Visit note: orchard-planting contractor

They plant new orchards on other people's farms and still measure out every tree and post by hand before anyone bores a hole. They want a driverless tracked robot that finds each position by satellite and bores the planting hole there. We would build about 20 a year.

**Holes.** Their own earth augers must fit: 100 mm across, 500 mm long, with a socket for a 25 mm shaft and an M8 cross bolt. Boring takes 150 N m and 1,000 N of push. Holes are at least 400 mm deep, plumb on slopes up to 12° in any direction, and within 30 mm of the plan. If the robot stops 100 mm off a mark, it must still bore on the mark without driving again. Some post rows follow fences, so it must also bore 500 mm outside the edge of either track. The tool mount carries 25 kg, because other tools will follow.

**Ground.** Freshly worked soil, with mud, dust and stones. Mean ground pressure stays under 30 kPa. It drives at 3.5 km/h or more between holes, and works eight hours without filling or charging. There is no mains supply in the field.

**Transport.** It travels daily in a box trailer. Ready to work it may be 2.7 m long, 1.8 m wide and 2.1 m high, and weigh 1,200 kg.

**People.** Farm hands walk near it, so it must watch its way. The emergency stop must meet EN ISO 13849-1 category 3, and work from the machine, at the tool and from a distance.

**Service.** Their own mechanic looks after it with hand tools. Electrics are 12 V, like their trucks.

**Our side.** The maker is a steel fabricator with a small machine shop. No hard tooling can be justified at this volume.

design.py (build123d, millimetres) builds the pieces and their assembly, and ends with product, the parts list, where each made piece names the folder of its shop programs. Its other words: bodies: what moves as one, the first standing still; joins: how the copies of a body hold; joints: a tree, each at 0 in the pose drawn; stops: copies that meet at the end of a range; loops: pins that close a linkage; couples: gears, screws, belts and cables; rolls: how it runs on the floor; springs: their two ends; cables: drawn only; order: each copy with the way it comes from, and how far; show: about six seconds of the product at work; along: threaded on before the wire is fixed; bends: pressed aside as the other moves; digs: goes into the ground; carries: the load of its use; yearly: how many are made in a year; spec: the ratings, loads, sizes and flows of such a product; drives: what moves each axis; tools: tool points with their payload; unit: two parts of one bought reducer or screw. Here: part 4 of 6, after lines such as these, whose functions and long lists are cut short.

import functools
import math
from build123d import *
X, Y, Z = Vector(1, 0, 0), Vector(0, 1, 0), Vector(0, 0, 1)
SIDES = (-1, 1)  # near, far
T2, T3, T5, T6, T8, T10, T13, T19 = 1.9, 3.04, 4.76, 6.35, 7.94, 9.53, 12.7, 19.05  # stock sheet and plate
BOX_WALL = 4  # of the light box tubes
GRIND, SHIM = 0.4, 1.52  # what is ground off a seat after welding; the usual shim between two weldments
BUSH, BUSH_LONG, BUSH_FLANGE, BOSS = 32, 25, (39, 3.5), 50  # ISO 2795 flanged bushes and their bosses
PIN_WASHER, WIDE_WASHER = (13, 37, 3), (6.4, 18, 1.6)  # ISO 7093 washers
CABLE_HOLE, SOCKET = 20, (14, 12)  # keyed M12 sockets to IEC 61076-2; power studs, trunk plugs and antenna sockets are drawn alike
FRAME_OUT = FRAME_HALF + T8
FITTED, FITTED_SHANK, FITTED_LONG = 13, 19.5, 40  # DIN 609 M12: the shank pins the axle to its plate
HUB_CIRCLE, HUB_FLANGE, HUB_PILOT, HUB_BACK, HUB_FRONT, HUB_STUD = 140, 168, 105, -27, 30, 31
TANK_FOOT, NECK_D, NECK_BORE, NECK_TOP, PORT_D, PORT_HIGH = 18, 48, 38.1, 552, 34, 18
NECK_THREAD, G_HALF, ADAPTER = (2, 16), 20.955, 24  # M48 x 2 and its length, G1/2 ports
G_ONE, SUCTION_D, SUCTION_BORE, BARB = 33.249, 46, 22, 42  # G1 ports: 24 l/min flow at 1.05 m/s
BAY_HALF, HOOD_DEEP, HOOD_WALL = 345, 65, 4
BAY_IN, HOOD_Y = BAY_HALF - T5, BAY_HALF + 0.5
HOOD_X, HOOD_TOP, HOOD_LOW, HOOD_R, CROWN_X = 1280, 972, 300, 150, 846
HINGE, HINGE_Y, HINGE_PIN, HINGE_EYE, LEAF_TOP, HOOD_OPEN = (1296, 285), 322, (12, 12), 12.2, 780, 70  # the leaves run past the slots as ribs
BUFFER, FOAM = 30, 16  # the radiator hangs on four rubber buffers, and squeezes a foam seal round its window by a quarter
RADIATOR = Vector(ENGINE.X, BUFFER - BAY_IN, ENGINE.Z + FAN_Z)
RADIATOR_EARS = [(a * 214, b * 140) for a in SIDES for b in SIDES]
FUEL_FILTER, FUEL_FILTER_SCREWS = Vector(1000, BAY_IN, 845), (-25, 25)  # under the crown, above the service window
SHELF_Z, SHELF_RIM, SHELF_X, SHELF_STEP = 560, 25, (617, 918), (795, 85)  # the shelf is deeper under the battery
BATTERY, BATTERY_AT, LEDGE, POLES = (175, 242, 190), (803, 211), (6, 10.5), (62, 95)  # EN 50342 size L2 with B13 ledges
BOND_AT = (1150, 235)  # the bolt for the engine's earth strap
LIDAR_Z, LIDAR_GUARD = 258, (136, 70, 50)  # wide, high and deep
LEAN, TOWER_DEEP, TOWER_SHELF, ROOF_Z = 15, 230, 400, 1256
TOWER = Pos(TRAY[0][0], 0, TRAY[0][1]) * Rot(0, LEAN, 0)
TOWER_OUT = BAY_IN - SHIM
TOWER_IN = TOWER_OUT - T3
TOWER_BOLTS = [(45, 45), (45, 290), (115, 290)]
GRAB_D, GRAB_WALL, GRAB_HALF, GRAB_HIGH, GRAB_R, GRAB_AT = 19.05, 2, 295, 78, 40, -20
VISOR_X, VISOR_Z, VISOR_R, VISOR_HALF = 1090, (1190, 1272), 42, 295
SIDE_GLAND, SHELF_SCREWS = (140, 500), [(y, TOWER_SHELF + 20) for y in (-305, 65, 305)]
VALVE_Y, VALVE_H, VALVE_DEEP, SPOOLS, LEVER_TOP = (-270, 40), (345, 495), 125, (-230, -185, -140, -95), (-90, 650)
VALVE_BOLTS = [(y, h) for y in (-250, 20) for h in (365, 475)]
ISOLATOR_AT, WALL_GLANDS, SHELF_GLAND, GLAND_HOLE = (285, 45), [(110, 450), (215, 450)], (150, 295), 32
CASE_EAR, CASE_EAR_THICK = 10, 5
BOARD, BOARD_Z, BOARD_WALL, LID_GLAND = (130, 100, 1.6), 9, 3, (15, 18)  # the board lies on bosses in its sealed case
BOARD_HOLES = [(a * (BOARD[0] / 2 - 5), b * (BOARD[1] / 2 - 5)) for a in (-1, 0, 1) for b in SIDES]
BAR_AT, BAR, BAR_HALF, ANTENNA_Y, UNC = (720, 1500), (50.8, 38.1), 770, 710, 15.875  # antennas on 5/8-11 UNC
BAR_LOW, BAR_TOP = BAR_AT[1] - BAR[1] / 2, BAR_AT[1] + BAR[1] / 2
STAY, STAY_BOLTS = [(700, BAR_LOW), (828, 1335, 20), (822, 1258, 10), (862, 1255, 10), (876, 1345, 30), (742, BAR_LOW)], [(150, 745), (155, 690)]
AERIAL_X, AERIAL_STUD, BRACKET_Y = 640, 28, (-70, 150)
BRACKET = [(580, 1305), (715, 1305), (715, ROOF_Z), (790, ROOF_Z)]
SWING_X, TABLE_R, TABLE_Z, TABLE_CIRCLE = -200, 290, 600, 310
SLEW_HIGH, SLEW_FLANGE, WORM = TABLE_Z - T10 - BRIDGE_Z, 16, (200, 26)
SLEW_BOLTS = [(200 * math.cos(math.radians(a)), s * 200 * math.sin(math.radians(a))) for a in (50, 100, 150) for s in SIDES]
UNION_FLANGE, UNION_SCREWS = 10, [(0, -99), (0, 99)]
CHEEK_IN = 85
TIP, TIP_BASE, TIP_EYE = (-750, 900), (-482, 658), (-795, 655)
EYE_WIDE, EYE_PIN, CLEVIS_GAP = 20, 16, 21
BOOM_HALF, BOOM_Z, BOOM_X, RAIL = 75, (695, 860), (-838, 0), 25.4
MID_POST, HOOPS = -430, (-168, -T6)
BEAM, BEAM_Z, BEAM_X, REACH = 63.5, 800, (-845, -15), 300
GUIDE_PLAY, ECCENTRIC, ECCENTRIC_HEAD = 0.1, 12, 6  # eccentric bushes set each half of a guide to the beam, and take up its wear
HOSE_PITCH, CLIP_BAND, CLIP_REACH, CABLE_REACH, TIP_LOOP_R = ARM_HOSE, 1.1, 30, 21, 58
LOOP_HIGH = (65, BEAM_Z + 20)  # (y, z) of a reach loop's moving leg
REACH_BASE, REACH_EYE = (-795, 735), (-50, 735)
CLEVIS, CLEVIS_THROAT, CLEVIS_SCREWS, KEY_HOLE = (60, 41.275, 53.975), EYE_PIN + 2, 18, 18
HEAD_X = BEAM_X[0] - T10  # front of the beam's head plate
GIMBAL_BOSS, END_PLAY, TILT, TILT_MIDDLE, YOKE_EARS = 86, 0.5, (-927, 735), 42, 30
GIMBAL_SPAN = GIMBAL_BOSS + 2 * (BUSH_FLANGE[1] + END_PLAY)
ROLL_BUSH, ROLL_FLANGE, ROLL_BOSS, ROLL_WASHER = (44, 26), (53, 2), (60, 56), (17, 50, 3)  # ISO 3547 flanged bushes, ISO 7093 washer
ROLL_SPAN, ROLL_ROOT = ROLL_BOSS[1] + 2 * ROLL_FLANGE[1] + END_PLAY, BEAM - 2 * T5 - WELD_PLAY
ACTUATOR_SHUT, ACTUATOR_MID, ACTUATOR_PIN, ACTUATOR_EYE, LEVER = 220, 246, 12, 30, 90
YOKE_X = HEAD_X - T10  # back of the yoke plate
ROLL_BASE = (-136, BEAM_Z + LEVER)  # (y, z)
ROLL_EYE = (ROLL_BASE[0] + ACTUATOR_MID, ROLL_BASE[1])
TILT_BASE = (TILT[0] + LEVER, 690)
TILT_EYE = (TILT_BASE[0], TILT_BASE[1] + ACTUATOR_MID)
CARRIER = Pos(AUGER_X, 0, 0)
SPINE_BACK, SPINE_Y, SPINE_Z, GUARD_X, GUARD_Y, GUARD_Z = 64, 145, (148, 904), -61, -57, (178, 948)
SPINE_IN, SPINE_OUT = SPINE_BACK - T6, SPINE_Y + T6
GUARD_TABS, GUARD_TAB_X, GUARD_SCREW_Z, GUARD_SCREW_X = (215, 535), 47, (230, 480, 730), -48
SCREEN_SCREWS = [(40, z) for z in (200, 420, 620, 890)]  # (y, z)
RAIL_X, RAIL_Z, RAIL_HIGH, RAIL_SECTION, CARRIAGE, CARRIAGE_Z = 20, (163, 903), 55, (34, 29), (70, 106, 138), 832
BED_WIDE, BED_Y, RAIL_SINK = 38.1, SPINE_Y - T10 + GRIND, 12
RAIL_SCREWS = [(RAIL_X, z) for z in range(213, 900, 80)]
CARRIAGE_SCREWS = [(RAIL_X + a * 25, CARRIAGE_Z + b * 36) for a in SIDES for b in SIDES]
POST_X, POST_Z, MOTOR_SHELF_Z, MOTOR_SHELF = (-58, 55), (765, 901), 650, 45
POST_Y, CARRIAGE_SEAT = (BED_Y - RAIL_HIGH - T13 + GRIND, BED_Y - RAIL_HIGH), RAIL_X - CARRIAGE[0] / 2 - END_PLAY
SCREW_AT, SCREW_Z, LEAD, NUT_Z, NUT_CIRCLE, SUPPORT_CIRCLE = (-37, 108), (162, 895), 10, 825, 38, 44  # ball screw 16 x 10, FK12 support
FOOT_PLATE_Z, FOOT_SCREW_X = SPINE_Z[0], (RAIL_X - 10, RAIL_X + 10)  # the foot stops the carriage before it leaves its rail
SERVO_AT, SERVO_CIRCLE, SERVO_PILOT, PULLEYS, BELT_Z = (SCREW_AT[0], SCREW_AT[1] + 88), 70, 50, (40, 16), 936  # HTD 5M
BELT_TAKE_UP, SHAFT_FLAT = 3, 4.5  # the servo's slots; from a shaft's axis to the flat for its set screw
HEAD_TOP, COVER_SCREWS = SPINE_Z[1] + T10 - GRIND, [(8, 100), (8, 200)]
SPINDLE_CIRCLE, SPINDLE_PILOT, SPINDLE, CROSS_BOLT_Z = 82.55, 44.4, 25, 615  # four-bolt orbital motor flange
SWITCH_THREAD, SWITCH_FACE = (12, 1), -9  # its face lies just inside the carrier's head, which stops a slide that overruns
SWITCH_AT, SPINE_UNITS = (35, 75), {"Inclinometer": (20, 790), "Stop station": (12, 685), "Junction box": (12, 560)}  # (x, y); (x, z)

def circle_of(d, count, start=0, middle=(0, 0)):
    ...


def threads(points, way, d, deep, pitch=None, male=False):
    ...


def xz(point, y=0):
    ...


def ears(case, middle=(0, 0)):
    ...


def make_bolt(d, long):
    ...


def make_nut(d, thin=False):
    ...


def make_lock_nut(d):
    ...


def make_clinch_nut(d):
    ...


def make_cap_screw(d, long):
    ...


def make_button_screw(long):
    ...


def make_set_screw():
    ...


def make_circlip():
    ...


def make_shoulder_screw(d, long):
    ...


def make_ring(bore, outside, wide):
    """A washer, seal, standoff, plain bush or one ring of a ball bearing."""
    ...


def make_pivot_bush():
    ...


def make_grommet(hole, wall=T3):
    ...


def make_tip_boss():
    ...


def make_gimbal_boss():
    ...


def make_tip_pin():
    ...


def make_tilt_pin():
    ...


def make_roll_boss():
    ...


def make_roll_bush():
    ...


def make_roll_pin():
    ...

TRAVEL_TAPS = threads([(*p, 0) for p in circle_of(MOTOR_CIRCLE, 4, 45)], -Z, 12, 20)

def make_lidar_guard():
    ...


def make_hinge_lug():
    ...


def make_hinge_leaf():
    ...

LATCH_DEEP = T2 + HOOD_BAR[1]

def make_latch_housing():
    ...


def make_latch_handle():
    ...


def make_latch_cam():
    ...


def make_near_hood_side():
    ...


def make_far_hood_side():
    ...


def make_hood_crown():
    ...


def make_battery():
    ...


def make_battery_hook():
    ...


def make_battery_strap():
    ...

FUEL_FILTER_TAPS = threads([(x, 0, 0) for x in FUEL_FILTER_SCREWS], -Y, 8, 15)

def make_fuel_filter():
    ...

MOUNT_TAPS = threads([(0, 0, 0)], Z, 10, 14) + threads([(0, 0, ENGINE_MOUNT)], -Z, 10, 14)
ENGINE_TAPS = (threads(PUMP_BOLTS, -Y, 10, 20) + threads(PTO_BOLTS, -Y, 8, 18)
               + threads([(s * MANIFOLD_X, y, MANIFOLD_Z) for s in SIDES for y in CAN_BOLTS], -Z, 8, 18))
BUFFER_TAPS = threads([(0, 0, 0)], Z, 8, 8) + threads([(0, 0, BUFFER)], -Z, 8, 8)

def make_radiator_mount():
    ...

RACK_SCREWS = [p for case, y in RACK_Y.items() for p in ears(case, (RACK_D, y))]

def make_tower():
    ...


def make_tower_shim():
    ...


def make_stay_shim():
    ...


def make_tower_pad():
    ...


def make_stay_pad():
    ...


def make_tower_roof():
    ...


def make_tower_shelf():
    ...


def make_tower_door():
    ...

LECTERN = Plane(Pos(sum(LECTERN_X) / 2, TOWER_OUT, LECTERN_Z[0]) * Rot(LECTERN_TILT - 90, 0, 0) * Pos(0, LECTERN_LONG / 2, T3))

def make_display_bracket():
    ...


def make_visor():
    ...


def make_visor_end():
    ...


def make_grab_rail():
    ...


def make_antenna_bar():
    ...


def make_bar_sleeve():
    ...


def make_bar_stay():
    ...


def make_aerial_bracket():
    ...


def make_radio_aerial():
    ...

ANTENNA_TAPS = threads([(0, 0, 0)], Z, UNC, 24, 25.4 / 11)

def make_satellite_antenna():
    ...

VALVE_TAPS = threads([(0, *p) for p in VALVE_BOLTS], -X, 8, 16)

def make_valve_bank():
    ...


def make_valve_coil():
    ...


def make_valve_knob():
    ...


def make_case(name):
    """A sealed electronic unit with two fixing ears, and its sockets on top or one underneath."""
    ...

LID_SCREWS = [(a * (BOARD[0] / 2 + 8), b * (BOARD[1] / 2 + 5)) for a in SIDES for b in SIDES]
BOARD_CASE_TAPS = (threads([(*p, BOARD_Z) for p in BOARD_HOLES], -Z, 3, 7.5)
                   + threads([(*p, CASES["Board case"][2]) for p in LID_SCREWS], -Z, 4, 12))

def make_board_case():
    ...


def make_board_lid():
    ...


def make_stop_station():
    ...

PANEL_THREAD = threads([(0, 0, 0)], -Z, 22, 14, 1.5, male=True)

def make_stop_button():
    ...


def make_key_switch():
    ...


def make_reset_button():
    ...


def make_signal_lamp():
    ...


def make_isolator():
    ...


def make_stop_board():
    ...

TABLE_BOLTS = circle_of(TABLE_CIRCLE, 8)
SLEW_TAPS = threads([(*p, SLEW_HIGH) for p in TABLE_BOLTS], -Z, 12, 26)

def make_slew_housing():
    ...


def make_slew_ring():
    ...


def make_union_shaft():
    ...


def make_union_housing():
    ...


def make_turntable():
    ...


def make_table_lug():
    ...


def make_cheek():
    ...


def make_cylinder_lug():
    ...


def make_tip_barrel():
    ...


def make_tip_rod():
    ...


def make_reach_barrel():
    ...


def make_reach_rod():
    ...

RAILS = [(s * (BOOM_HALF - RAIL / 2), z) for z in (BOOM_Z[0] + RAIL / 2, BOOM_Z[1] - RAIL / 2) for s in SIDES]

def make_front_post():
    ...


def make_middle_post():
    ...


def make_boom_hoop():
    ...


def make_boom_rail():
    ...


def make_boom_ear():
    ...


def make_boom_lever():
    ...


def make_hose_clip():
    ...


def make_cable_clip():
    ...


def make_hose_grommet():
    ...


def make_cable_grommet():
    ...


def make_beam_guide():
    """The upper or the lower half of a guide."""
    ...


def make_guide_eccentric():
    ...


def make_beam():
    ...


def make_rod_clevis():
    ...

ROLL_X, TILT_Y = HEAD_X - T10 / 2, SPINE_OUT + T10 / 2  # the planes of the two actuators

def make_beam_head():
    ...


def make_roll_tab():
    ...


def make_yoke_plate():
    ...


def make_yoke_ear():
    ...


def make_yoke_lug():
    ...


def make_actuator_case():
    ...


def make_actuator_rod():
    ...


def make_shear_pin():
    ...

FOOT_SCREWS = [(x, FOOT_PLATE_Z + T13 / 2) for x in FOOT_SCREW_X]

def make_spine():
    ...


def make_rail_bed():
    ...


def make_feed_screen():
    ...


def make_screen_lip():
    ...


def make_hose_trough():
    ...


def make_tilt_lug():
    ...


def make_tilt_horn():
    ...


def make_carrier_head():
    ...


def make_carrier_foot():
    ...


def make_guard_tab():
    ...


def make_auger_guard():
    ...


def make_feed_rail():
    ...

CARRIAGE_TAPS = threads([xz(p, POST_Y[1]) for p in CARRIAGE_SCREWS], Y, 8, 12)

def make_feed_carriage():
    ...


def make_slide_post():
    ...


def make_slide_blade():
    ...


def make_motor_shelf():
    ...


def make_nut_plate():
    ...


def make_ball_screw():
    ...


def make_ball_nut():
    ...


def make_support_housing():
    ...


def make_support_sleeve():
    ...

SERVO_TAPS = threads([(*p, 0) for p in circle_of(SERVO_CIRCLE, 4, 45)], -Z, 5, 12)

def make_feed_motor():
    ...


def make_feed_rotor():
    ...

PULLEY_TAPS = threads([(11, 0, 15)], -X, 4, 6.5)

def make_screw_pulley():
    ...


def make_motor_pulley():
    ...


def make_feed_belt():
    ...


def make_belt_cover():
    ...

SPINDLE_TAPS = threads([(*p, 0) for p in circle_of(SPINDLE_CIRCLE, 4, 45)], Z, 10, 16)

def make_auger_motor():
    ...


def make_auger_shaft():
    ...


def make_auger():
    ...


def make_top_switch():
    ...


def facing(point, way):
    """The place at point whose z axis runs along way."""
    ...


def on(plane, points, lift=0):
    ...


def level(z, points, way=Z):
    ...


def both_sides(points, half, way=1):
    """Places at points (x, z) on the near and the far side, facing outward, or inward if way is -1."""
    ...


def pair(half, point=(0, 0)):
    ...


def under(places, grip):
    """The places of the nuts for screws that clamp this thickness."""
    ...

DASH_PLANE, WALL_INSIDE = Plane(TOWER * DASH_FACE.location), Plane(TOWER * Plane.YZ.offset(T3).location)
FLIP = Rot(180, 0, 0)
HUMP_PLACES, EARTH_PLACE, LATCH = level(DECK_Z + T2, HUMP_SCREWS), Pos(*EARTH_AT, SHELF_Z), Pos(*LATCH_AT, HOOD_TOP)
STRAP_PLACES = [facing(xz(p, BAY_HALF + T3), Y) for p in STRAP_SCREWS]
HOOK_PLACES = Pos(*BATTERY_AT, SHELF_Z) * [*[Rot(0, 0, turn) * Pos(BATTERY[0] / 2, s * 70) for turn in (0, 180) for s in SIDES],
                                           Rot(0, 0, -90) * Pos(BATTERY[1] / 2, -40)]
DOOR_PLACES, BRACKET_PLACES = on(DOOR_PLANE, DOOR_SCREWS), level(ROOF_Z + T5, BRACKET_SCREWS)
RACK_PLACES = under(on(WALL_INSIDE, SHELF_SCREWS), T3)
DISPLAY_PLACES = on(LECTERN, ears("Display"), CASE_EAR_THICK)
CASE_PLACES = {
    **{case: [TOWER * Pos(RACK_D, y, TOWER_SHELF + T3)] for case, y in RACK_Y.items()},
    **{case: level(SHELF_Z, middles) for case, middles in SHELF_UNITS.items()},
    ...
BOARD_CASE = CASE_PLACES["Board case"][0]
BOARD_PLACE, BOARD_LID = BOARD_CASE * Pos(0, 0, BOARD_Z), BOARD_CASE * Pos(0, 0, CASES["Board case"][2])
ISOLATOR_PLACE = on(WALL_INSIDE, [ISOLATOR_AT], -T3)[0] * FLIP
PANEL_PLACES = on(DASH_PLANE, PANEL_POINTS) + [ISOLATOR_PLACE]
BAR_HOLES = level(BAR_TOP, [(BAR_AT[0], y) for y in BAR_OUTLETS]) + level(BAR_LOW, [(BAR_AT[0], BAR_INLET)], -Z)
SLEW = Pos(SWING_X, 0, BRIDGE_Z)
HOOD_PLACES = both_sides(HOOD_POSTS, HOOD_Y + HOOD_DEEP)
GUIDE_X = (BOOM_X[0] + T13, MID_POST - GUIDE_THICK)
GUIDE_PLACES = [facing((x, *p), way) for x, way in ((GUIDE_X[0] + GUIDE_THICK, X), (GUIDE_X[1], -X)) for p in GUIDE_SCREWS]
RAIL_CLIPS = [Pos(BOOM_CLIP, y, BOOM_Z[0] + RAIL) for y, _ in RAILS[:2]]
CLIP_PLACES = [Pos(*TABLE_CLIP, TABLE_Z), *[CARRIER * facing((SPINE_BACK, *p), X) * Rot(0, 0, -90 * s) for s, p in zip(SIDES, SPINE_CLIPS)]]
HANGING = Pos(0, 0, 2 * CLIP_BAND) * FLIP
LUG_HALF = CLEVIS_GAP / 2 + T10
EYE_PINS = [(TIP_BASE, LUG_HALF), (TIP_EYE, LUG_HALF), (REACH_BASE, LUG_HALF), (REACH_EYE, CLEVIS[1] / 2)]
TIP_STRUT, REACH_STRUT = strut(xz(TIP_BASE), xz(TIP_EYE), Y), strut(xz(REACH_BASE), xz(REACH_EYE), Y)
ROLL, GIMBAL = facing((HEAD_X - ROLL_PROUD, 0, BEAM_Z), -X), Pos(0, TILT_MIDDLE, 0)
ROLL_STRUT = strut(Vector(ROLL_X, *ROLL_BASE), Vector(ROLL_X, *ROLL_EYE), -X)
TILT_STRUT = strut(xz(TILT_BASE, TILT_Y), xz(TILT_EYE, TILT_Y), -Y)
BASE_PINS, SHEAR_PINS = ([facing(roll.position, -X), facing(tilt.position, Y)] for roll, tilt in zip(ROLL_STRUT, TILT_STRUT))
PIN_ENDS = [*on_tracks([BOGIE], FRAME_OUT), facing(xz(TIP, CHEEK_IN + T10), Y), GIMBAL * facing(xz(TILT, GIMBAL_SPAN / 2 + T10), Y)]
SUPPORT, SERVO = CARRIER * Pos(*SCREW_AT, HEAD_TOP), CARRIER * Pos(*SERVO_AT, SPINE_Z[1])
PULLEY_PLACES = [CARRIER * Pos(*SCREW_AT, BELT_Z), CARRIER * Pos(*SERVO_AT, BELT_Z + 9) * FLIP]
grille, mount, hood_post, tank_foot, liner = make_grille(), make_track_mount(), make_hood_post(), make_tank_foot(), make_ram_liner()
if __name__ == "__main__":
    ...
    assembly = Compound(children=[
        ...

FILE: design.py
        *[facing(RADIATOR + xz(p), -Y) * make_radiator_mount() for p in RADIATOR_EARS],  # Radiator mount
        *[facing(RADIATOR + xz(p, y), Y * s) * make_bolt(8, 12) for s, y in zip(SIDES, (-BUFFER - T5, T5)) for p in RADIATOR_EARS],  # Radiator bolt
        Pos(FUEL_FILTER) * make_fuel_filter(),  # Fuel filter-1
        *[facing(FUEL_FILTER + (x, T5, 0), Y) * make_bolt(8, 16) for x in FUEL_FILTER_SCREWS],  # Fuel filter bolt
        facing(xz(BOND_AT, -BAY_HALF), -Y) * make_bolt(8, 16),  # Earth bolt-1
        Pos(*BATTERY_AT, SHELF_Z) * make_battery(),  # Battery-1
        *[at * make_battery_hook() for at in HOOK_PLACES],  # Battery hook
        make_battery_strap(),  # Battery strap-1
        *[at * make_button_screw(12) for at in STRAP_PLACES],  # Strap screw
        EARTH_PLACE * make_button_screw(10),  # Earth screw-1
        Pos(0, -HOOD_Y, 0) * make_near_hood_side(),  # Near hood side-1
        Pos(0, HOOD_Y, 0) * make_far_hood_side(),  # Far hood side-1
        *[at * grille for at in pair(HOOD_Y + HOOD_DEEP - HOOD_WALL - T2 / 2)],  # Grille
        *[at * make_ring(*WIDE_WASHER) for at in HOOD_PLACES],  # Wide washer
        *[at * Pos(0, 0, WIDE_WASHER[2]) * make_button_screw(16) for at in HOOD_PLACES],  # Hood screw
        make_hood_crown(),  # Hood crown-1
        *[at * make_hinge_lug() for at in pair(HINGE_Y - T13 / 2, HINGE)],  # Hinge lug
        *[at * make_hinge_leaf() for at in pair(HINGE_Y + HINGE_PIN[1] / 2, HINGE)],  # Hinge leaf
        *[at * make_shoulder_screw(*HINGE_PIN) for at in both_sides([HINGE], HINGE_Y + HINGE_PIN[1])],  # Hinge pin
        LATCH * make_latch_housing(),  # Latch housing-1
        LATCH * make_latch_handle(),  # Latch handle-1
        LATCH * Pos(0, 0, -T2 - 6) * make_ring(22, 32, 6),  # Latch nut-1
        LATCH * Pos(0, 0, -LATCH_DEEP) * make_latch_cam(),  # Latch cam-1
        LATCH * Pos(0, 0, -LATCH_DEEP - 4) * FLIP * make_bolt(6, 12),  # Latch screw-1
        Pos(HOOD_X - T2, 0, LIDAR_Z) * make_lidar_guard(),  # Lidar guard-1

        TOWER * make_tower(),  # Tower-1
        TOWER * make_tower_roof(),  # Tower roof-1
        TOWER * Pos(0, 0, TOWER_SHELF) * make_tower_shelf(),  # Tower shelf-1
        DASH_PLANE.location * Pos(0, GRAB_AT) * make_grab_rail(),  # Grab rail-1
        *[TOWER * at * make_bolt(8, 20) for at in both_sides(TOWER_BOLTS, BAY_HALF)],  # Tower bolt
        *[TOWER * at * make_tower_shim() for at in pair(TOWER_OUT + SHIM / 2)],  # Tower shim
        *[at * make_button_screw(10) for at in RACK_PLACES],  # Shelf screw
        *[TOWER * at * make_tower_pad() for at in pair(TOWER_IN - T10 / 2)],  # Tower pad
        TOWER * Pos(TOWER_DEEP, 0, 0) * make_tower_door(),  # Tower door-1
        make_visor(),  # Visor-1
        *[at * make_visor_end() for at in pair(VISOR_HALF - 3)],  # Visor end
        *[at * make_button_screw(10) for at in DOOR_PLACES],  # Door screw
        make_display_bracket(),  # Display bracket-1
        LECTERN.location * make_case("Display"),  # Display-1
        *[at * make_cap_screw(4, 10) for at in DISPLAY_PLACES],  # Display screw
        *[at * make_clinch_nut(4) for at in TOWER * level(TOWER_SHELF, RACK_SCREWS, -Z) + under(DISPLAY_PLACES, CASE_EAR_THICK + T3)],  # Case nut
        TOWER * make_valve_bank(),  # Valve bank-1
        *[TOWER * Pos(-VALVE_DEEP / 2, y, VALVE_H[0]) * make_valve_coil() for y in SPOOLS],  # Valve coil
        *[TOWER * Pos(LEVER_TOP[0], y, LEVER_TOP[1]) * make_valve_knob() for y in SPOOLS],  # Valve knob
        *[at * make_bolt(8, 16) for at in on(WALL_INSIDE, VALVE_BOLTS)],  # Valve bolt
        *[at * make_case("Navigation computer") for at in CASE_PLACES["Navigation computer"]],  # Navigation computer
        *[at * make_case("Satellite receiver") for at in CASE_PLACES["Satellite receiver"]],  # Satellite receiver
        *[at * make_case("Valve controller") for at in CASE_PLACES["Valve controller"]],  # Valve controller
        *[at * make_case("Fuse box") for at in CASE_PLACES["Fuse box"]],  # Fuse box
        *[at * make_case("Contactor") for at in CASE_PLACES["Contactor"]],  # Contactor
        *[at * make_case("Inertial unit") for at in CASE_PLACES["Inertial unit"]],  # Inertial unit
        *[at * make_case("Radar") for at in CASE_PLACES["Radar"]],  # Radar
        *[at * make_case("Lidar") for at in CASE_PLACES["Lidar"]],  # Lidar
        *[at * make_case("Inclinometer") for at in CASE_PLACES["Inclinometer"]],  # Inclinometer
        *[at * make_case("Junction box") for at in CASE_PLACES["Junction box"]],  # Junction box
        *[at * make_case("Safety relay") for at in CASE_PLACES["Safety relay"]],  # Safety relay
        *[at * make_stop_station() for at in CASE_PLACES["Stop station"]],  # Stop station
        *[at * Pos(*p, CASE_EAR_THICK) * make_cap_screw(4, 10) for case, places in CASE_PLACES.items() for at in places for p in ears(case)],  # Case screw
        BOARD_PLACE * make_stop_board(),  # Stop board-1
        BOARD_CASE * make_board_case(),  # Board case-1
        BOARD_LID * make_board_lid(),  # Board lid-1
        *[BOARD_LID * at * make_cap_screw(4, 12) for at in level(BOARD_WALL, LID_SCREWS)],  # Lid screw
        *[BOARD_PLACE * at * make_cap_screw(3, 8) for at in level(BOARD[2], BOARD_HOLES)],  # Board screw
        *[at * make_stop_button() for at in PANEL_PLACES[:2]],  # Stop button
        *[at * make_signal_lamp() for at in PANEL_PLACES[2:4]],  # Signal lamp
        PANEL_PLACES[4] * make_reset_button(),  # Reset button-1
        PANEL_PLACES[5] * make_key_switch(),  # Key switch-1
        ISOLATOR_PLACE * make_isolator(),  # Isolator-1
        *[at * Pos(0, 0, -T3 - 6) * make_ring(22, 32, 6) for at in PANEL_PLACES],  # Panel nut
        *[at * FLIP * make_grommet(GLAND_HOLE) for at in on(WALL_INSIDE, WALL_GLANDS, -T3)],  # Grommet
        TOWER * Pos(*SHELF_GLAND, TOWER_SHELF + T3) * make_grommet(GLAND_HOLE),  # Grommet
        TOWER * facing(xz(SIDE_GLAND, TOWER_IN), -Y) * make_grommet(GLAND_HOLE),  # Grommet
        Pos(xz(BAR_AT)) * make_antenna_bar(),  # Antenna bar-1
        *[at * make_bar_sleeve() for at in pair(ANTENNA_Y, BAR_AT)],  # Bar sleeve
        *[at * make_grommet(CABLE_HOLE, BOX_WALL) for at in BAR_HOLES],  # Bar grommet
        *[at * make_bar_stay() for at in pair(BAY_IN + T6 / 2)],  # Bar stay
        *[TOWER * at * make_bolt(8, 20) for at in both_sides(STAY_BOLTS, BAY_IN + T6)],  # Stay bolt
        *[TOWER * at * make_stay_pad() for at in pair(TOWER_IN - T10 / 2)],  # Stay pad
        *[TOWER * at * make_stay_shim() for at in pair(TOWER_OUT + SHIM / 2)],  # Stay shim
        *[at * Rot(0, 0, turn) * make_satellite_antenna() for at, turn in zip(pair(ANTENNA_Y, (BAR_AT[0], BAR_TOP)), (180, 0))],  # Satellite antenna
        *[at * FLIP * make_bolt(UNC, 57.15) for at in pair(ANTENNA_Y, (BAR_AT[0], BAR_LOW))],  # Antenna bolt
        make_aerial_bracket(),  # Aerial bracket-1
        *[at * make_button_screw(12) for at in BRACKET_PLACES],  # Bracket screw
        Pos(AERIAL_X, 0, BRACKET[0][1] + T5) * make_radio_aerial(),  # Radio aerial-1
        facing((AERIAL_X, 0, BRACKET[0][1]), -Z) * make_lock_nut(16),  # Aerial nut-1

        SLEW * make_slew_housing(),  # Slew housing-1
        SLEW * make_slew_ring(),  # Slew ring-1
        *[SLEW * at * make_cap_screw(12, 30) for at in level(SLEW_FLANGE, SLEW_BOLTS)],  # Slew screw
        SLEW * make_union_shaft(),  # Union shaft-1
        SLEW * make_union_housing(),  # Union housing-1
        *[SLEW * at * make_cap_screw(10, 20) for at in level(UNION_FLANGE, UNION_SCREWS)],  # Union screw
        SLEW * Pos(0, 0, SLEW_HIGH) * make_turntable(),  # Turntable-1
        SLEW * Pos(0, T6 - TABLE_R, SLEW_HIGH) * make_table_lug(),  # Table lug-1
        *[SLEW * at * make_bolt(12, 30) for at in level(SLEW_HIGH + T10, TABLE_BOLTS)],  # Table bolt
        *[at * make_cheek() for at in pair(CHEEK_IN + T10 / 2)],  # Cheek
        *[at * make_cylinder_lug() for at in pair(LUG_HALF - T10 / 2, TIP_BASE)],  # Cylinder lug
        facing(xz(TIP, -CHEEK_IN - T10), Y) * make_tip_pin(),  # Tip pin-1
        TIP_STRUT[0] * make_tip_barrel(),  # Tip barrel-1
        TIP_STRUT[1] * make_tip_rod(),  # Tip rod-1
        REACH_STRUT[0] * make_reach_barrel(),  # Reach barrel-1
        REACH_STRUT[1] * make_reach_rod(),  # Reach rod-1
        *[facing(xz(p, -half), -Y) * make_shoulder_screw(EYE_PIN, 40) for p, half in EYE_PINS],  # Cylinder pin
        *[facing(xz(p, half), Y) * make_lock_nut(12) for p, half in EYE_PINS],  # Cylinder nut
        Pos(BOOM_X[0], 0, 0) * make_front_post(),  # Front post-1
        Pos(MID_POST, 0, 0) * make_middle_post(),  # Middle post-1
        *[Pos(x, 0, 0) * make_boom_hoop() for x in HOOPS],  # Boom hoop
        *[Pos(BOOM_X[0], *p) * make_boom_rail() for p in RAILS],  # Boom rail
        *[at * make_boom_ear() for at in pair(BOOM_HALF - RAIL / 2, TIP)],  # Boom ear

        facing(xz(TIP), Y) * make_tip_boss(),  # Tip boss-1
        *[at * make_pivot_bush() for at in both_sides([TIP], CHEEK_IN - BUSH_FLANGE[1] - END_PLAY)],  # Pivot bush
        *[at * make_boom_lever() for at in pair(LUG_HALF - T10 / 2)],  # Boom lever
        *[Pos(x, 0, BEAM_Z) * Rot(turn, 0, 0) * make_beam_guide() for x in GUIDE_X for turn in (180, 0)],  # Beam guide
        *[at * make_guide_eccentric() for at in GUIDE_PLACES],  # Guide eccentric
        *[at * Pos(0, 0, ECCENTRIC_HEAD) * make_cap_screw(8, 35) for at in GUIDE_PLACES],  # Guide screw
        Pos(BEAM_X[0], 0, BEAM_Z) * make_beam(),  # Beam-1
        Pos(xz(REACH_EYE)) * make_rod_clevis(),  # Rod clevis-1
        *[Pos(REACH_EYE[0] + s * CLEVIS_SCREWS, 0, BEAM_Z - BEAM / 2 + T5) * make_cap_screw(10, 20) for s in SIDES],  # Clevis screw
        *[at * make_hose_clip() for at in (*CLIP_PLACES, RAIL_CLIPS[0] * Rot(0, 0, 180) * HANGING)],  # Hose clip
        RAIL_CLIPS[1] * HANGING * make_cable_clip(),  # Cable clip-1
        *[at * Pos(0, 0, 2 * CLIP_BAND) * make_cap_screw(4, 8) for at in CLIP_PLACES + RAIL_CLIPS],  # Clip screw

        Pos(HEAD_X, 0, BEAM_Z) * make_beam_head(),  # Beam head-1
        Pos(HEAD_X, -LOOP_HIGH[0], LOOP_HIGH[1]) * make_hose_grommet(),  # Hose grommet-1
        Pos(HEAD_X, *LOOP_HIGH) * make_cable_grommet(),  # Cable grommet-1
        ROLL * make_roll_pin(),  # Roll pin-1
        *[Pos(ROLL_X, *p) * make_roll_tab() for p in (ROLL_BASE, ROLL_EYE)],  # Roll tab
        Pos(YOKE_X, 0, BEAM_Z) * make_yoke_plate(),  # Yoke plate-1
        ROLL * Pos(0, 0, ROLL_SPAN / 2) * make_roll_boss(),  # Roll boss-1
        *[ROLL * facing((0, 0, (ROLL_SPAN + s * ROLL_BOSS[1]) / 2), Z * s) * make_roll_bush() for s in SIDES],  # Roll bush
        ROLL * Pos(0, 0, ROLL_SPAN) * make_ring(*ROLL_WASHER),  # Roll washer-1
        ROLL * Pos(0, 0, ROLL_SPAN + ROLL_WASHER[2]) * make_bolt(16, 30),  # Roll bolt-1
        GIMBAL * facing(xz(TILT), Y) * make_gimbal_boss(),  # Gimbal boss-1
        *[GIMBAL * at * make_pivot_bush() for at in both_sides([TILT], GIMBAL_BOSS / 2)],  # Pivot bush
        *[GIMBAL * at * make_yoke_ear() for at in pair(YOKE_EARS, TILT)],  # Yoke ear
        Pos(xz(TILT_BASE, TILT_Y)) * make_yoke_lug(),  # Yoke lug-1
        *[at[0] * make_actuator_case() for at in (ROLL_STRUT, TILT_STRUT)],  # Actuator case
        *[at[1] * make_actuator_rod() for at in (ROLL_STRUT, TILT_STRUT)],  # Actuator rod
        *[at * Pos(0, 0, ACTUATOR_EYE / 2) * make_shoulder_screw(ACTUATOR_PIN, ACTUATOR_EYE) for at in BASE_PINS],  # Actuator pin
        *[at * make_lock_nut(10) for at in under(BASE_PINS, ACTUATOR_EYE / 2)],  # Actuator nut
        *[at * make_shear_pin() for at in under(SHEAR_PINS, -ACTUATOR_EYE / 2)],  # Shear pin
        *[at * make_circlip() for at in under(SHEAR_PINS, ACTUATOR_EYE / 2)],  # Circlip
        GIMBAL * facing(xz(TILT, -GIMBAL_SPAN / 2 - T10), Y) * make_tilt_pin(),  # Tilt pin-1
        *[at * make_ring(*PIN_WASHER) for at in PIN_ENDS],  # Pin washer
        *[at * Pos(0, 0, PIN_WASHER[2]) * make_bolt(12, 25) for at in PIN_ENDS],  # Pin bolt

        CARRIER * make_spine(),  # Spine-1
        *[GIMBAL * at * make_tilt_lug() for at in pair((GIMBAL_SPAN + T10) / 2, TILT)],  # Tilt lug
        Pos(xz(TILT_EYE, TILT_Y)) * make_tilt_horn(),  # Tilt horn-1
        CARRIER * make_rail_bed(),  # Rail bed-1
        CARRIER * make_hose_trough(),  # Hose trough-1
        CARRIER * make_feed_screen(),  # Feed screen-1
        CARRIER * make_screen_lip(),  # Screen lip-1
        *[CARRIER * facing((SPINE_IN - T2, *p), -X) * make_button_screw(8) for p in SCREEN_SCREWS],  # Screen screw
        CARRIER * Pos(0, 0, SPINE_Z[1]) * make_carrier_head(),  # Carrier head-1
        *[CARRIER * Pos(GUARD_TAB_X, GUARD_Y, z) * make_guard_tab() for z in GUARD_TABS],  # Guard tab
        CARRIER * make_auger_guard(),  # Auger guard-1
        *[CARRIER * facing((GUARD_TAB_X, GUARD_Y - T2, z), -Y) * make_button_screw(8) for z in GUARD_TABS],  # Guard screw
        *[CARRIER * facing((GUARD_SCREW_X, SPINE_OUT + T2, z), Y) * make_button_screw(8) for z in GUARD_SCREW_Z],  # Guard screw
        CARRIER * Pos(0, 0, FOOT_PLATE_Z) * make_carrier_foot(),  # Carrier foot-1
        CARRIER * Pos(*SCREW_AT, FOOT_PLATE_Z + T13 - 10) * make_ring(10, 16, 10),  # Foot bush-1
        *[CARRIER * facing(xz(p, SPINE_OUT), Y) * make_cap_screw(5, 25) for p in FOOT_SCREWS],  # Foot screw
        CARRIER * make_feed_rail(),  # Feed rail-1
        *[CARRIER * facing(xz(p, BED_Y - RAIL_SECTION[1] + RAIL_SINK), -Y) * make_cap_screw(8, 25) for p in RAIL_SCREWS],  # Rail screw
        CARRIER * make_feed_carriage(),  # Feed carriage-1
        CARRIER * make_slide_post(),  # Slide post-1
        CARRIER * make_slide_blade(),  # Slide blade-1
        *[CARRIER * facing(xz(p, POST_Y[0]), -Y) * make_cap_screw(8, 20) for p in CARRIAGE_SCREWS],  # Carriage screw
        CARRIER * Pos(0, 0, MOTOR_SHELF_Z) * make_motor_shelf(),  # Motor shelf-1
        CARRIER * Pos(0, 0, NUT_Z) * make_nut_plate(),  # Nut plate-1
        CARRIER * Pos(*SCREW_AT) * make_ball_screw(),  # Ball screw-1
        CARRIER * Pos(*SCREW_AT, NUT_Z) * make_ball_nut(),  # Ball nut-1
        *[CARRIER * at * make_cap_screw(5, 20) for at in level(NUT_Z - 10, circle_of(NUT_CIRCLE, 4, 45, SCREW_AT), -Z)],  # Flange screw
        SUPPORT * make_support_housing(),  # Support housing-1
        SUPPORT * make_support_sleeve(),  # Support sleeve-1
        *[SUPPORT * at * make_cap_screw(4, 20) for at in level(10, circle_of(SUPPORT_CIRCLE, 4, 45))],  # Support screw
        SERVO * make_feed_motor(),  # Feed motor-1
        SERVO * make_feed_rotor(),  # Feed rotor-1
        *[SERVO * at * make_cap_screw(5, 20) for at in level(T10 - GRIND, circle_of(SERVO_CIRCLE, 4, 45))],  # Servo screw
        PULLEY_PLACES[0] * make_screw_pulley(),  # Screw pulley-1
        PULLEY_PLACES[1] * make_motor_pulley(),  # Motor pulley-1
        *[at * facing((SHAFT_FLAT + 6, 0, PULLEY_TAPS[0]["from"].Z), X) * make_set_screw() for at in PULLEY_PLACES],  # Set screw
        CARRIER * Pos(0, 0, BELT_Z) * make_feed_belt(),  # Feed belt-1
        CARRIER * Pos(0, 0, HEAD_TOP) * make_belt_cover(),  # Belt cover-1
        *[CARRIER * at * make_cap_screw(4, 12) for at in level(HEAD_TOP + 4, COVER_SCREWS)],  # Cover screw
        CARRIER * Pos(*SWITCH_AT, HEAD_TOP) * make_top_switch(),  # Top switch-1
        CARRIER * Pos(*SWITCH_AT, HEAD_TOP) * make_nut(SWITCH_THREAD[0], thin=True),  # Switch nut-1
        CARRIER * Pos(0, 0, MOTOR_SHELF_Z + T13) * make_auger_motor(),  # Auger motor-1
        CARRIER * make_auger_shaft(),  # Auger shaft-1
        *[CARRIER * at * make_bolt(10, 25) for at in level(MOTOR_SHELF_Z, circle_of(SPINDLE_CIRCLE, 4, 45), -Z)],  # Spindle bolt
        CARRIER * make_auger(),  # Auger-1
        CARRIER * facing((0, -19, CROSS_BOLT_Z), -Y) * make_bolt(8, 50),  # Cross bolt-1
        CARRIER * facing((0, 19, CROSS_BOLT_Z), Y) * make_lock_nut(8),  # Cross nut-1
    ])


# Parts list

S235, S355, C45 = "mild steel S235", "structural steel S355", "steel C45"
GREY, SLATE, EARTH, YELLOW, BLACK, ZINC = "#55585c paint", "#62656e paint", "#7d7068 paint", "#e8d022 paint", "#222226 paint", "zinc steel"


def made(material, finish, *names, **more):
    return {name: {"folder": name.lower().replace(" ", "_"), "material": material, "finish": finish, **more} for name in names}


def standard(kind, *names):
    return {name: {"bought": kind} for name in names}


def unit(kind, material, finish, grams, listed=()):
    return {"bought": kind, "material": material, "finish": finish, "grams": grams, "threads": list(listed)}


def stud(z, way, d, long, pitch=None):
    return threads([(0, 0, z)], way, d, long, pitch, male=True)


TRAVEL_MOTOR = "hydraulic orbital wheel motor 250 cm3, 170 bar and 210 peak, taper roller bearings, spring-applied disc brake, Hall encoder"
SLEW_DRIVE = "enclosed worm slewing drive 330, 62:1, self-locking, with 50 cm3 hydraulic motor and 14-bit angle sensor"
TIP_RAM = "hydraulic cylinder 32/20 x 100, eyes for 16 mm pins, 180 bar, load-holding valves, position sensor"
REACH_RAM = "hydraulic cylinder 25/16 x 310, eyes for 16 mm pins, 180 bar, load-holding valves, position sensor"
ACTUATOR = "electric linear actuator 12 V 12 A, 4000 N, 12 kN static, 9 mm/s, stroke 50, self-locking, forked ends, CAN driver and position sensor"
UNION = "hydraulic rotary union, six G3/8 passages, 210 bar, with slip ring 2 x 60 A and 10 x 2 A"
SERVO_MOTOR = "brushless servo motor 12 V 250 W, 0.8 N m at 3000 rpm, 60 mm flange, with brake, encoder and CAN driver"
AUGER_MOTOR = "hydraulic orbital motor 100 cm3, 120 bar, thrust bearings, 25 mm shaft with cross hole"
VALVES = "proportional valve bank 12 V, four sections with hand levers, main and port relief valves"
PROFILE_RAIL = "profile rail and carriage 35, long, 740 long, 60.2 kN, static moments 1540 and 1400 N m, with scrapers and oil reservoir"
BALL_SCREW = "ball screw and nut 16 x 10, thread 733 long, 10.8 kN, with wipers and oil reservoir"
SUPPORT_UNIT = "fixed-end support bearing unit FK12 with lock nut"
QUARTER_TURN = "quarter-turn latch with T-handle, M22 housing and spring detent brake"
ROLLER_BEARING = "deep groove ball bearing 6305-2RS C3, 25 x 62 x 17, 23.4 kN, 11.6 kN static"

PIECES = {
    **made(S235, GREY, "Tub", "Nose", "Cross tube", "Deck", "Hump", "Hump side", "Engine tray", "Near bay side", "Far bay side", "Battery shelf",
           "Hood bar", "Hood post", "Radar wedge", "Battery hook", "Lidar guard", "Hinge lug"),
    **made(S355, GREY, "Bridge", "Tray tie", "Mount pad"),
    **made(S355, EARTH, "Inner plate", "Outer plate", "Frame web", "Rear web", "Ram tube", "Bogie hanger", "Bogie boss", "Guard pad", "Rocker", "Track mount"),
    **made(S355, EARTH, "Screw plate", threads=threads([(0, 0, 0)], X, 20, T19)),
    **made("PA12", "black plastic", "Ram liner"),
    **made(S235, EARTH, "Fork side", "Fork back", "Idler ram"),
    **made(S355, "#3c3c40 paint", "Motor guard"),
    **made("wear steel 450 HB", BLACK, "Sprocket"),
    **made(C45, BLACK, "Roller"),
    **made("alloy steel 42CrMo4", GREY, "Sprocket hub"),
    **made(C45, ZINC, "Axle", "Seal sleeve", "Ram seat", "Screw seat", "Seat plug"),
    **made("alloy steel 42CrMo4", ZINC, "Bogie pin", "Tip pin", "Tilt pin"),
    **made("spring steel", BLACK, "Recoil spring"),
    **made(S235, BLACK, "Fuel tank pan", "Fuel tank top", "Oil tank pan", "Oil tank top", "Filler neck", "Tank port", "Tank foot",
           "Suction port", "Tank baffle", "Hatch ring", "Hatch cover", "Battery strap", "Antenna bar", "Bar sleeve", "Bar stay"),
    **made("rubber NBR", "black rubber", "Hatch gasket", "Screen lip"),
    **made(S235, "#35323c paint", "Grille"),
    **made("ASA", "#e8d022 plastic", "Near hood side", "Far hood side"),
    **made(S235, YELLOW, "Hood crown", "Hinge leaf", "Tower door", "Visor", "Visor end", "Aerial bracket"),
    **made(S235, SLATE, "Tower", "Tower roof", "Tower shelf", "Tower pad", "Stay pad", "Grab rail", "Display bracket", "Spine", "Auger guard",
           "Guard tab", "Feed screen", "Hose trough"),
    **made(S235, ZINC, "Tower shim", "Stay shim"),
    **made(S355, SLATE, "Turntable", "Table lug", "Cheek", "Cylinder lug", "Tilt lug", "Tilt horn", "Carrier head", "Rail bed"),
    **made(S355, ZINC, "Front post", "Middle post", "Boom hoop", "Boom rail", "Boom ear", "Tip boss", "Boom lever", "Rod clevis", "Yoke plate",
           "Gimbal boss", "Roll boss", "Roll tab", "Yoke ear", "Yoke lug", "Slide post", "Slide blade", "Motor shelf", "Nut plate", "Carrier foot"),
    **made(S355, "blackened steel", "Beam", "Beam head", "Roll pin"),  # zinc with a black passivation
    **made("brass C360", "brass", "Shear pin"),
    **made("acetal (POM)", "black plastic", "Beam guide", "Hose comb"),
    **made("PA12", "grey plastic", "Belt cover"),
    **made("FR4", "green plastic", "Stop board"),

    # Screws are class 8.8 or better; all that have no lock nut are set with medium thread locker.
    **standard("ISO4017 M6x10", "Deck bolt"),
    **standard("ISO4017 M6x12", "Latch screw"),
    **standard("ISO4017 M8x12", "Radiator bolt"),
    **standard("ISO4017 M8x16", "Valve bolt", "Fuel filter bolt", "Earth bolt"),
    **standard("ISO4017 M8x20", "Tank bolt", "Manifold bolt", "Tower bolt", "Stay bolt"),
    **standard("ISO4017 M8x50", "Cross bolt"),
    **standard("ISO4017 M10x16", "Tray bolt"),
    **standard("ISO4017 M10x20", "Engine bolt"),
    **standard("ISO4017 M10x25", "Spindle bolt"),
    **standard("ISO4017 M12x20", "Guard bolt"),
    **standard("ISO4017 M12x25", "Motor bolt", "Pin bolt"),
    **standard("ISO4017 M12x30", "Table bolt"),
    **standard("ISO4017 M14x35", "Sprocket bolt"),
    **standard("ISO4017 M16x30", "Roll bolt"),
    **standard("ISO4017 M16x40", "Mount bolt"),
    **standard("ISO4017 M20x100", "Tension screw"),
    **standard("ISO4762 M3x8", "Board screw"),
    **standard("ISO4762 M4x8", "Clip screw"),
    **standard("ISO4762 M4x10", "Display screw", "Case screw"),
    **standard("ISO4762 M4x12", "Cover screw", "Lid screw"),
    **standard("ISO4762 M4x16", "Comb screw"),
    **standard("ISO4762 M4x20", "Support screw"),
    **standard("ISO4762 M5x20", "Flange screw", "Servo screw"),
    **standard("ISO4762 M5x25", "Foot screw"),
    **standard("ISO4762 M6x16", "Filter screw", "Hatch screw"),
    **standard("ISO4762 M8x20", "Carriage screw"),
    **standard("ISO4762 M8x25", "Gear pump screw", "Rail screw"),
    **standard("ISO4762 M8x35", "Guide screw"),
    **standard("ISO4762 M10x20", "Clevis screw", "Union screw"),
    **standard("ISO4762 M10x30", "Pump screw"),
    **standard("ISO4762 M12x30", "Slew screw"),
    **standard("ISO4762 M16x200", "Seat screw"),
    **standard("ISO7380 M6x8", "Guard screw", "Screen screw"),
    **standard("ISO7380 M6x10", "Hump screw", "Earth screw", "Door screw", "Shelf screw", "Liner screw"),
    **standard("ISO7380 M6x12", "Bracket screw", "Strap screw"),
    **standard("ISO7380 M6x16", "Hood screw"),
    **standard("ISO4026 M4x6", "Set screw"),
    **standard("ISO7040 M8", "Cross nut"),
    **standard("ISO7040 M10", "Actuator nut"),
    **standard("ISO7040 M12", "Cylinder nut"),
    **standard("ISO7040 M16", "Aerial nut"),
    **standard("ISO7040 M20", "Hub nut"),
    **standard("ISO4032 M20", "Tension nut"),
    **standard("ISO4035 M12x1", "Switch nut"),
    **standard("CLINCH M4", "Case nut"),
    **standard("CLINCH M6", "Clinch nut"),
    "Bearing inner ring": unit(ROLLER_BEARING, "bearing steel", "ground steel", 80),
    "Bearing outer ring": unit(ROLLER_BEARING, "bearing steel", "ground steel", 150),
    "Axle bolt": unit("hexagon fitted bolt DIN 609 M12 x 40", "steel", ZINC, 52, stud(-FITTED_SHANK, -Z, 12, FITTED_LONG - FITTED_SHANK)),
    "Axle shim": unit("shim washer 13 x 35 x 0.5", "steel", "bright steel", 3),
    "Grease nipple": unit("straight cone-head grease nipple, M6", "steel", ZINC, 3.1, stud(0, -Z, 6, 5.5)),
    "Pin washer": unit("large washer ISO 7093 M12", "steel", ZINC, 22),
    "Wide washer": unit("large washer ISO 7093 M6", "steel", ZINC, 2.8),
    "Roll washer": unit("large washer ISO 7093 M16", "steel", ZINC, 41),
    "Mount washer": unit("large washer ISO 7093 M16", "steel", ZINC, 41),
    "Circlip": {**unit("circlip DIN 471 12 x 1", "spring steel", "blackened steel", 0.6), "flexible": True},
    "Roll bush": unit("flanged composite bush 40 x 44 x 26, steel-backed PTFE", "steel", "grey steel", 62),
    "Guide eccentric": unit("eccentric bush 12 x 8 x 16 for guide wheels, hexagon 16, throw 0.8", "stainless steel", "bright steel", 16),
    "Hose clip": unit("plastic-coated P-clip for two 15 mm hoses", "steel", BLACK, 12),
    "Cable clip": unit("plastic-coated P-clip for an 11 mm cable", "steel", BLACK, 8),
    "Hose grommet": unit("split rubber grommet for two 15 mm hoses", "rubber NBR", "black rubber", 5),
    "Cable grommet": unit("split rubber grommet for an 11 mm cable", "rubber EPDM", "black rubber", 2),
    "Hub washer": unit("heavy washer DIN 6340 M20, 21 x 50 x 6, hardened to 350 HV", "steel", ZINC, 76),
    "Hub key": unit("parallel key DIN 6885 A 10 x 8 x 45", "steel", "bright steel", 27),
    "Cylinder pin": unit("shoulder screw ISO 7379 16 x 40, M12", "steel", "blackened steel", 115, stud(-40, -Z, 12, 18)),
    "Actuator pin": unit("shoulder screw ISO 7379 12 x 30, M10", "steel", "blackened steel", 53, stud(-ACTUATOR_EYE, -Z, 10, 16)),
    "Hinge pin": unit("shoulder screw ISO 7379 12 x 12, M10", "steel", ZINC, 37, stud(-HINGE_PIN[1], -Z, 10, 16)),
    "Panel nut": unit("panel ring nut M22 x 1.5", "PA6", "grey plastic", 3, threads([(0, 0, 0)], Z, 22, 6, 1.5)),
    "Latch nut": unit("ring nut M22 x 1.5", "steel", ZINC, 18, threads([(0, 0, 0)], Z, 22, 6, 1.5)),
    "Latch housing": unit(QUARTER_TURN, "zinc", BLACK, 35, PANEL_THREAD),
    "Latch handle": unit(QUARTER_TURN, "zinc", BLACK, 90, threads([(0, 0, -LATCH_DEEP)], Z, 6, 10)),
    "Latch cam": unit("flat cam 45 for a quarter-turn latch", "steel", ZINC, 28),
    "Grommet": unit("rubber grommet for a 32 mm hole", "rubber EPDM", "black rubber", 4),
    "Bar grommet": unit("rubber grommet for a 20 mm hole", "rubber EPDM", "black rubber", 2),
    "Pivot bush": unit("flanged sintered bush 25 x 32 x 25, flange 39 x 3.5", "sintered bronze", "bronze", 61),
    "Foot bush": unit("sintered bush 10 x 16 x 10", "sintered bronze", "bronze", 8),
    "Roller seal": unit("shaft seal 35 x 62 x 7", "rubber NBR", "black rubber", 26),
    "Track": unit("rubber track 200 x 72 x 42 with steel cords and cores", "rubber", "black rubber", 36000),
    "Travel motor": unit(TRAVEL_MOTOR, "cast iron", BLACK, 17500, TRAVEL_TAPS),
    "Travel shaft": unit(TRAVEL_MOTOR, "steel", "bright steel", 1400, stud(FRAME_OUT + HUB_FRONT, Z, 20, HUB_STUD)),
    "Filler cap": unit("breather filler cap M48 x 2 with its NBR gasket", "PA6", "black plastic", 35, threads([(0, 0, 0)], -Z, NECK_D, 12, 2)),
    "Hose adapter": unit("straight hose adapter G1/2 with captive FKM seal", "steel", ZINC, 90, stud(0, -Z, G_HALF, 14, 1.814)),
    "Oil filter": unit("spin-on hydraulic filter 10 micron, 35 bar, with head and bypass, G1/2", "steel", "white paint", 1100),
    "Suction strainer": unit("tank-mounted suction strainer G1, 125 micron, 25 mm hose barb, captive FKM seal", "steel", ZINC, 220,
                             stud(0, -Z, G_ONE, 16, 2.309)),
    "Drain plug": unit("screw plug DIN908 G1/2, hexagon socket 10, with captive FKM seal", "steel", ZINC, 46, stud(0, -Z, G_HALF, 14, 1.814)),
    "Level sender": unit("level and temperature probe G1/2 x 175 for oil and diesel, 12 V, CAN, captive FKM seal", "stainless steel", "bright steel", 160,
                         stud(0, -Z, G_HALF, 12, 1.814)),
    "Fuel filter": unit("diesel filter 5 micron with water separator, drain and shut-off cock", "aluminium", "aluminium", 600, FUEL_FILTER_TAPS),
    "Engine": unit("three-cylinder diesel engine 0.9 l, 18.5 kW, water-cooled, with starter, glow plugs, 60 A alternator, fuel pump, stop solenoid "
                   "and 12 V speed actuator", "cast iron", "#3b4756 paint", 84000, ENGINE_TAPS),
    "Engine mount": unit("rubber buffer mount 50 x 50 M10, two tapped holes", "steel and rubber", "black rubber", 186, MOUNT_TAPS),
    "Travel pump": unit("tandem variable piston pump 2 x 9 cm3, SAE A, 12 V proportional control, charge pump, reliefs and brake-release valve",
                        "cast iron", BLACK, 13000),
    "Gear pump": unit("hydraulic gear pump 8 cm3", "aluminium", "aluminium", 2200),
    "Air cleaner": unit("dry air cleaner, 4 inch, steel can", "steel", BLACK, 1500),
    "Silencer": unit("exhaust silencer with tail pipe", "steel", "blackened steel", 3400),
    "Radiator": unit("side-by-side radiator and oil cooler with fan shroud", "aluminium", BLACK, 7800),
    "Radiator mount": unit("rubber buffer mount 30 x 30 M8, two tapped holes", "steel and rubber", "black rubber", 48, BUFFER_TAPS),
    "Radiator seal": unit("self-adhesive EPDM foam strip 12 x 16", "foam", "black rubber", 40),
    "Battery": unit("sealed lead-acid starter battery 12 V 60 Ah, size L2", "PP", "black plastic", 15000),
    "Valve bank": unit(VALVES, "cast iron", "#9a9c9e paint", 19000, VALVE_TAPS),
    "Valve coil": unit(VALVES, "steel", "black plastic", 800),
    "Valve knob": unit(VALVES, "PA6", "black plastic", 15),
    "Navigation computer": unit("fanless computer 9-36 V 25 W, IP65, with CAN, Ethernet and watchdog contact", "aluminium", "black anodised", 1900),
    "Satellite receiver": unit("dual-antenna RTK receiver with radio modem and two-channel radio stop contacts, 12 V 6 W, IP67", "aluminium", "aluminium", 700),
    "Valve controller": unit("mobile controller 12 V, 16 proportional outputs of 3 A, watchdog contact, CAN, IP67", "aluminium", "aluminium", 1000),
    "Fuse box": unit("sealed power distribution box 12 V 100 A with electronic fuses that reset by CAN, starter and glow outputs and cranking hold-up converter",
                     "PA6", "black plastic", 500),
    "Contactor": unit("contactor 12 V 100 A with mirror contact", "PA6", "black plastic", 330),
    "Safety relay": unit("two-channel safety relay 12 V 3 W, category 3, force-guided, with cross-short, reset and contactor monitoring, IP67",
                         "PA6", "yellow plastic", 350),
    "Board case": unit("sealed enclosure 160 x 124 x 45, IP67, with fixing ears and board bosses", "PC", "light grey plastic", 210, BOARD_CASE_TAPS),
    "Board lid": unit("enclosure lid 160 x 124 with gasket and ten M12 cable glands, IP67", "PC", "light grey plastic", 110),
    "Stop station": unit("emergency stop station 68 x 68, 40 mm head, 2 NC, IP67", "PC", "red plastic", 140),
    "Key switch": unit("sealed key switch 22 mm, 12 V 3 A: off, run, start", "PA6", "black plastic", 60, PANEL_THREAD),
    "Inertial unit": unit("inertial measuring unit 12 V 1 W, CAN, IP67", "aluminium", "light grey paint", 220),
    "Radar": unit("obstacle radar sensor 77 GHz, 12 V 3 W, CAN", "PBT-GF30", "light grey plastic", 130),
    "Lidar": unit("outdoor solid-state lidar 12 V 5 W, Ethernet", "aluminium", BLACK, 400),
    "Inclinometer": unit("two-axis inclinometer 12 V 0.5 W, CAN, IP67", "aluminium", "aluminium", 110),
    "Junction box": unit("sealed power and CAN distribution box 12 V 50 A, IP67", "PA6", "black plastic", 160),
    "Display": unit("7 inch touch display 12 V 8 W, IP65", "PC", "black plastic", 800),
    "Stop button": unit("sealed IP67 mushroom emergency stop for vehicles, 12 V 3 A, two NC contacts, M22", "PA6", "red plastic", 56, PANEL_THREAD),
    "Reset button": unit("push button 22 mm, 2 NO", "PA6", "black plastic", 35, PANEL_THREAD),
    "Signal lamp": unit("LED signal beacon 12 V 2 W for a 22 mm hole", "PC", "white plastic", 70, PANEL_THREAD),
    "Isolator": unit("battery isolator switch 12 V 250 A", "PA6", "light grey plastic", 180, PANEL_THREAD),
    "Satellite antenna": unit("multi-band GNSS antenna, 5/8-11 UNC, TNC socket", "ASA", "#d83a4a plastic", 900, ANTENNA_TAPS),
    "Antenna bolt": unit("hexagon bolt 5/8-11 UNC x 2 1/4", "steel", ZINC, 120, stud(0, -Z, UNC, 57.15, 25.4 / 11)),
    "Radio aerial": unit("UHF radome aerial 450-470 MHz, M16 stud", "ASA", "white plastic", 1300, stud(0, -Z, 16, AERIAL_STUD)),
    "Slew housing": unit(SLEW_DRIVE, "ductile iron", BLACK, 31000),
    "Slew ring": unit(SLEW_DRIVE, "steel", BLACK, 22000, SLEW_TAPS),
    "Union shaft": unit(UNION, "steel", ZINC, 4200),
    "Union housing": unit(UNION, "aluminium", "black anodised", 2800),
    "Tip barrel": unit(TIP_RAM, "steel", BLACK, 1400),
    "Tip rod": unit(TIP_RAM, "steel", "chrome", 720),
    "Reach barrel": unit(REACH_RAM, "steel", BLACK, 1800),
    "Reach rod": unit(REACH_RAM, "steel", "chrome", 810),
    "Actuator case": unit(ACTUATOR, "aluminium", "aluminium", 1900),
    "Actuator rod": unit(ACTUATOR, "stainless steel", "chrome", 500),
    "Feed rail": unit(PROFILE_RAIL, "bearing steel", "ground steel", 4660),
    "Feed carriage": unit(PROFILE_RAIL, "bearing steel", "ground steel", 1920, CARRIAGE_TAPS),
    "Ball screw": unit(BALL_SCREW, "bearing steel", "bright steel", 1180, stud(SCREW_Z[1] + 22, Z, 12, 13, 1)),
    "Ball nut": unit(BALL_SCREW, "bearing steel", "grey steel", 241),
    "Support housing": unit(SUPPORT_UNIT, "steel", "blackened steel", 190),
    "Support sleeve": unit(SUPPORT_UNIT, "steel", "bright steel", 55, threads([(0, 0, 10)], Z, 12, 9, 1)),
    "Feed motor": unit(SERVO_MOTOR, "aluminium", "aluminium", 1700, SERVO_TAPS),
    "Feed rotor": unit(SERVO_MOTOR, "steel", "bright steel", 50),
    "Screw pulley": unit("timing pulley HTD 5M, 40 teeth, bore 10", "aluminium", "aluminium", 95, PULLEY_TAPS),
    "Motor pulley": unit("timing pulley HTD 5M, 16 teeth, two flanges, bore 10", "aluminium", "aluminium", 20, PULLEY_TAPS),
    "Feed belt": unit("timing belt HTD 320-5M-9", "rubber", "black rubber", 11),
    "Top switch": unit("inductive proximity switch M12, 12 V, flush, range 4 mm", "brass", "nickel", 25,
                       stud(SWITCH_FACE, Z, SWITCH_THREAD[0], 31, SWITCH_THREAD[1])),
    "Auger motor": unit(AUGER_MOTOR, "cast iron", "light grey paint", 5600, SPINDLE_TAPS),
    "Auger shaft": unit(AUGER_MOTOR, "steel", "bright steel", 460),
    "Auger": unit("earth auger 100 x 500, socket for a 25 mm shaft", "steel", "bright steel", 3200),
}


# Bodies, joints and the order of assembly

def copies(name, first, last=None):
    return [f"{name}-{n}" for n in range(first, (last or first) + 1)]


def share(name, n, count=1):
    """The copies of a piece that belong to the nth of several like units."""
    return copies(name, (n - 1) * count + 1, n * count)


def nth(n, *names):
    return [f"{name}-{n}" for name in names]


def put(names, way=Z, travel=80):
    return {"put": [names] if isinstance(names, str) else names, "from": way, "travel": travel}


def steer(names, *moves):
    """A step whose way in has several straight moves, listed from the place outward."""
    return {"put": [names] if isinstance(names, str) else names, "path": moves}


def from_both(names, travel=80, way=Y):
    """The first half of the copies comes from the near side, the rest from the far side."""
    return [put(names[:len(names) // 2], -way, travel), put(names[len(names) // 2:], way, travel)]


def group(name, first, *steps):
    return {"group": name, "steps": [{"put": [first]}, *steps]}


def joined(how, first, others):
    return [[first, other, how] for other in others]


def joint(name, kind, on_body, moves, at, axis, *span, **more):
    return {"name": name, "type": kind, "on": on_body, "moves": moves, "at": at, "axis": axis, **({"range": span} if span else {}), **more}


def strut_joints(name, on_body, places, pin):
    """A cylinder or actuator swings on its rear pin, and its rod slides."""
    base, eye = places[0].position, places[1].position
    return [joint(f"{name} swivel", "hinge", on_body, f"{name} case", base, pin),
            joint(f"{name} stroke", "slide", f"{name} case", f"{name} rod", eye, (eye - base).normalized())]
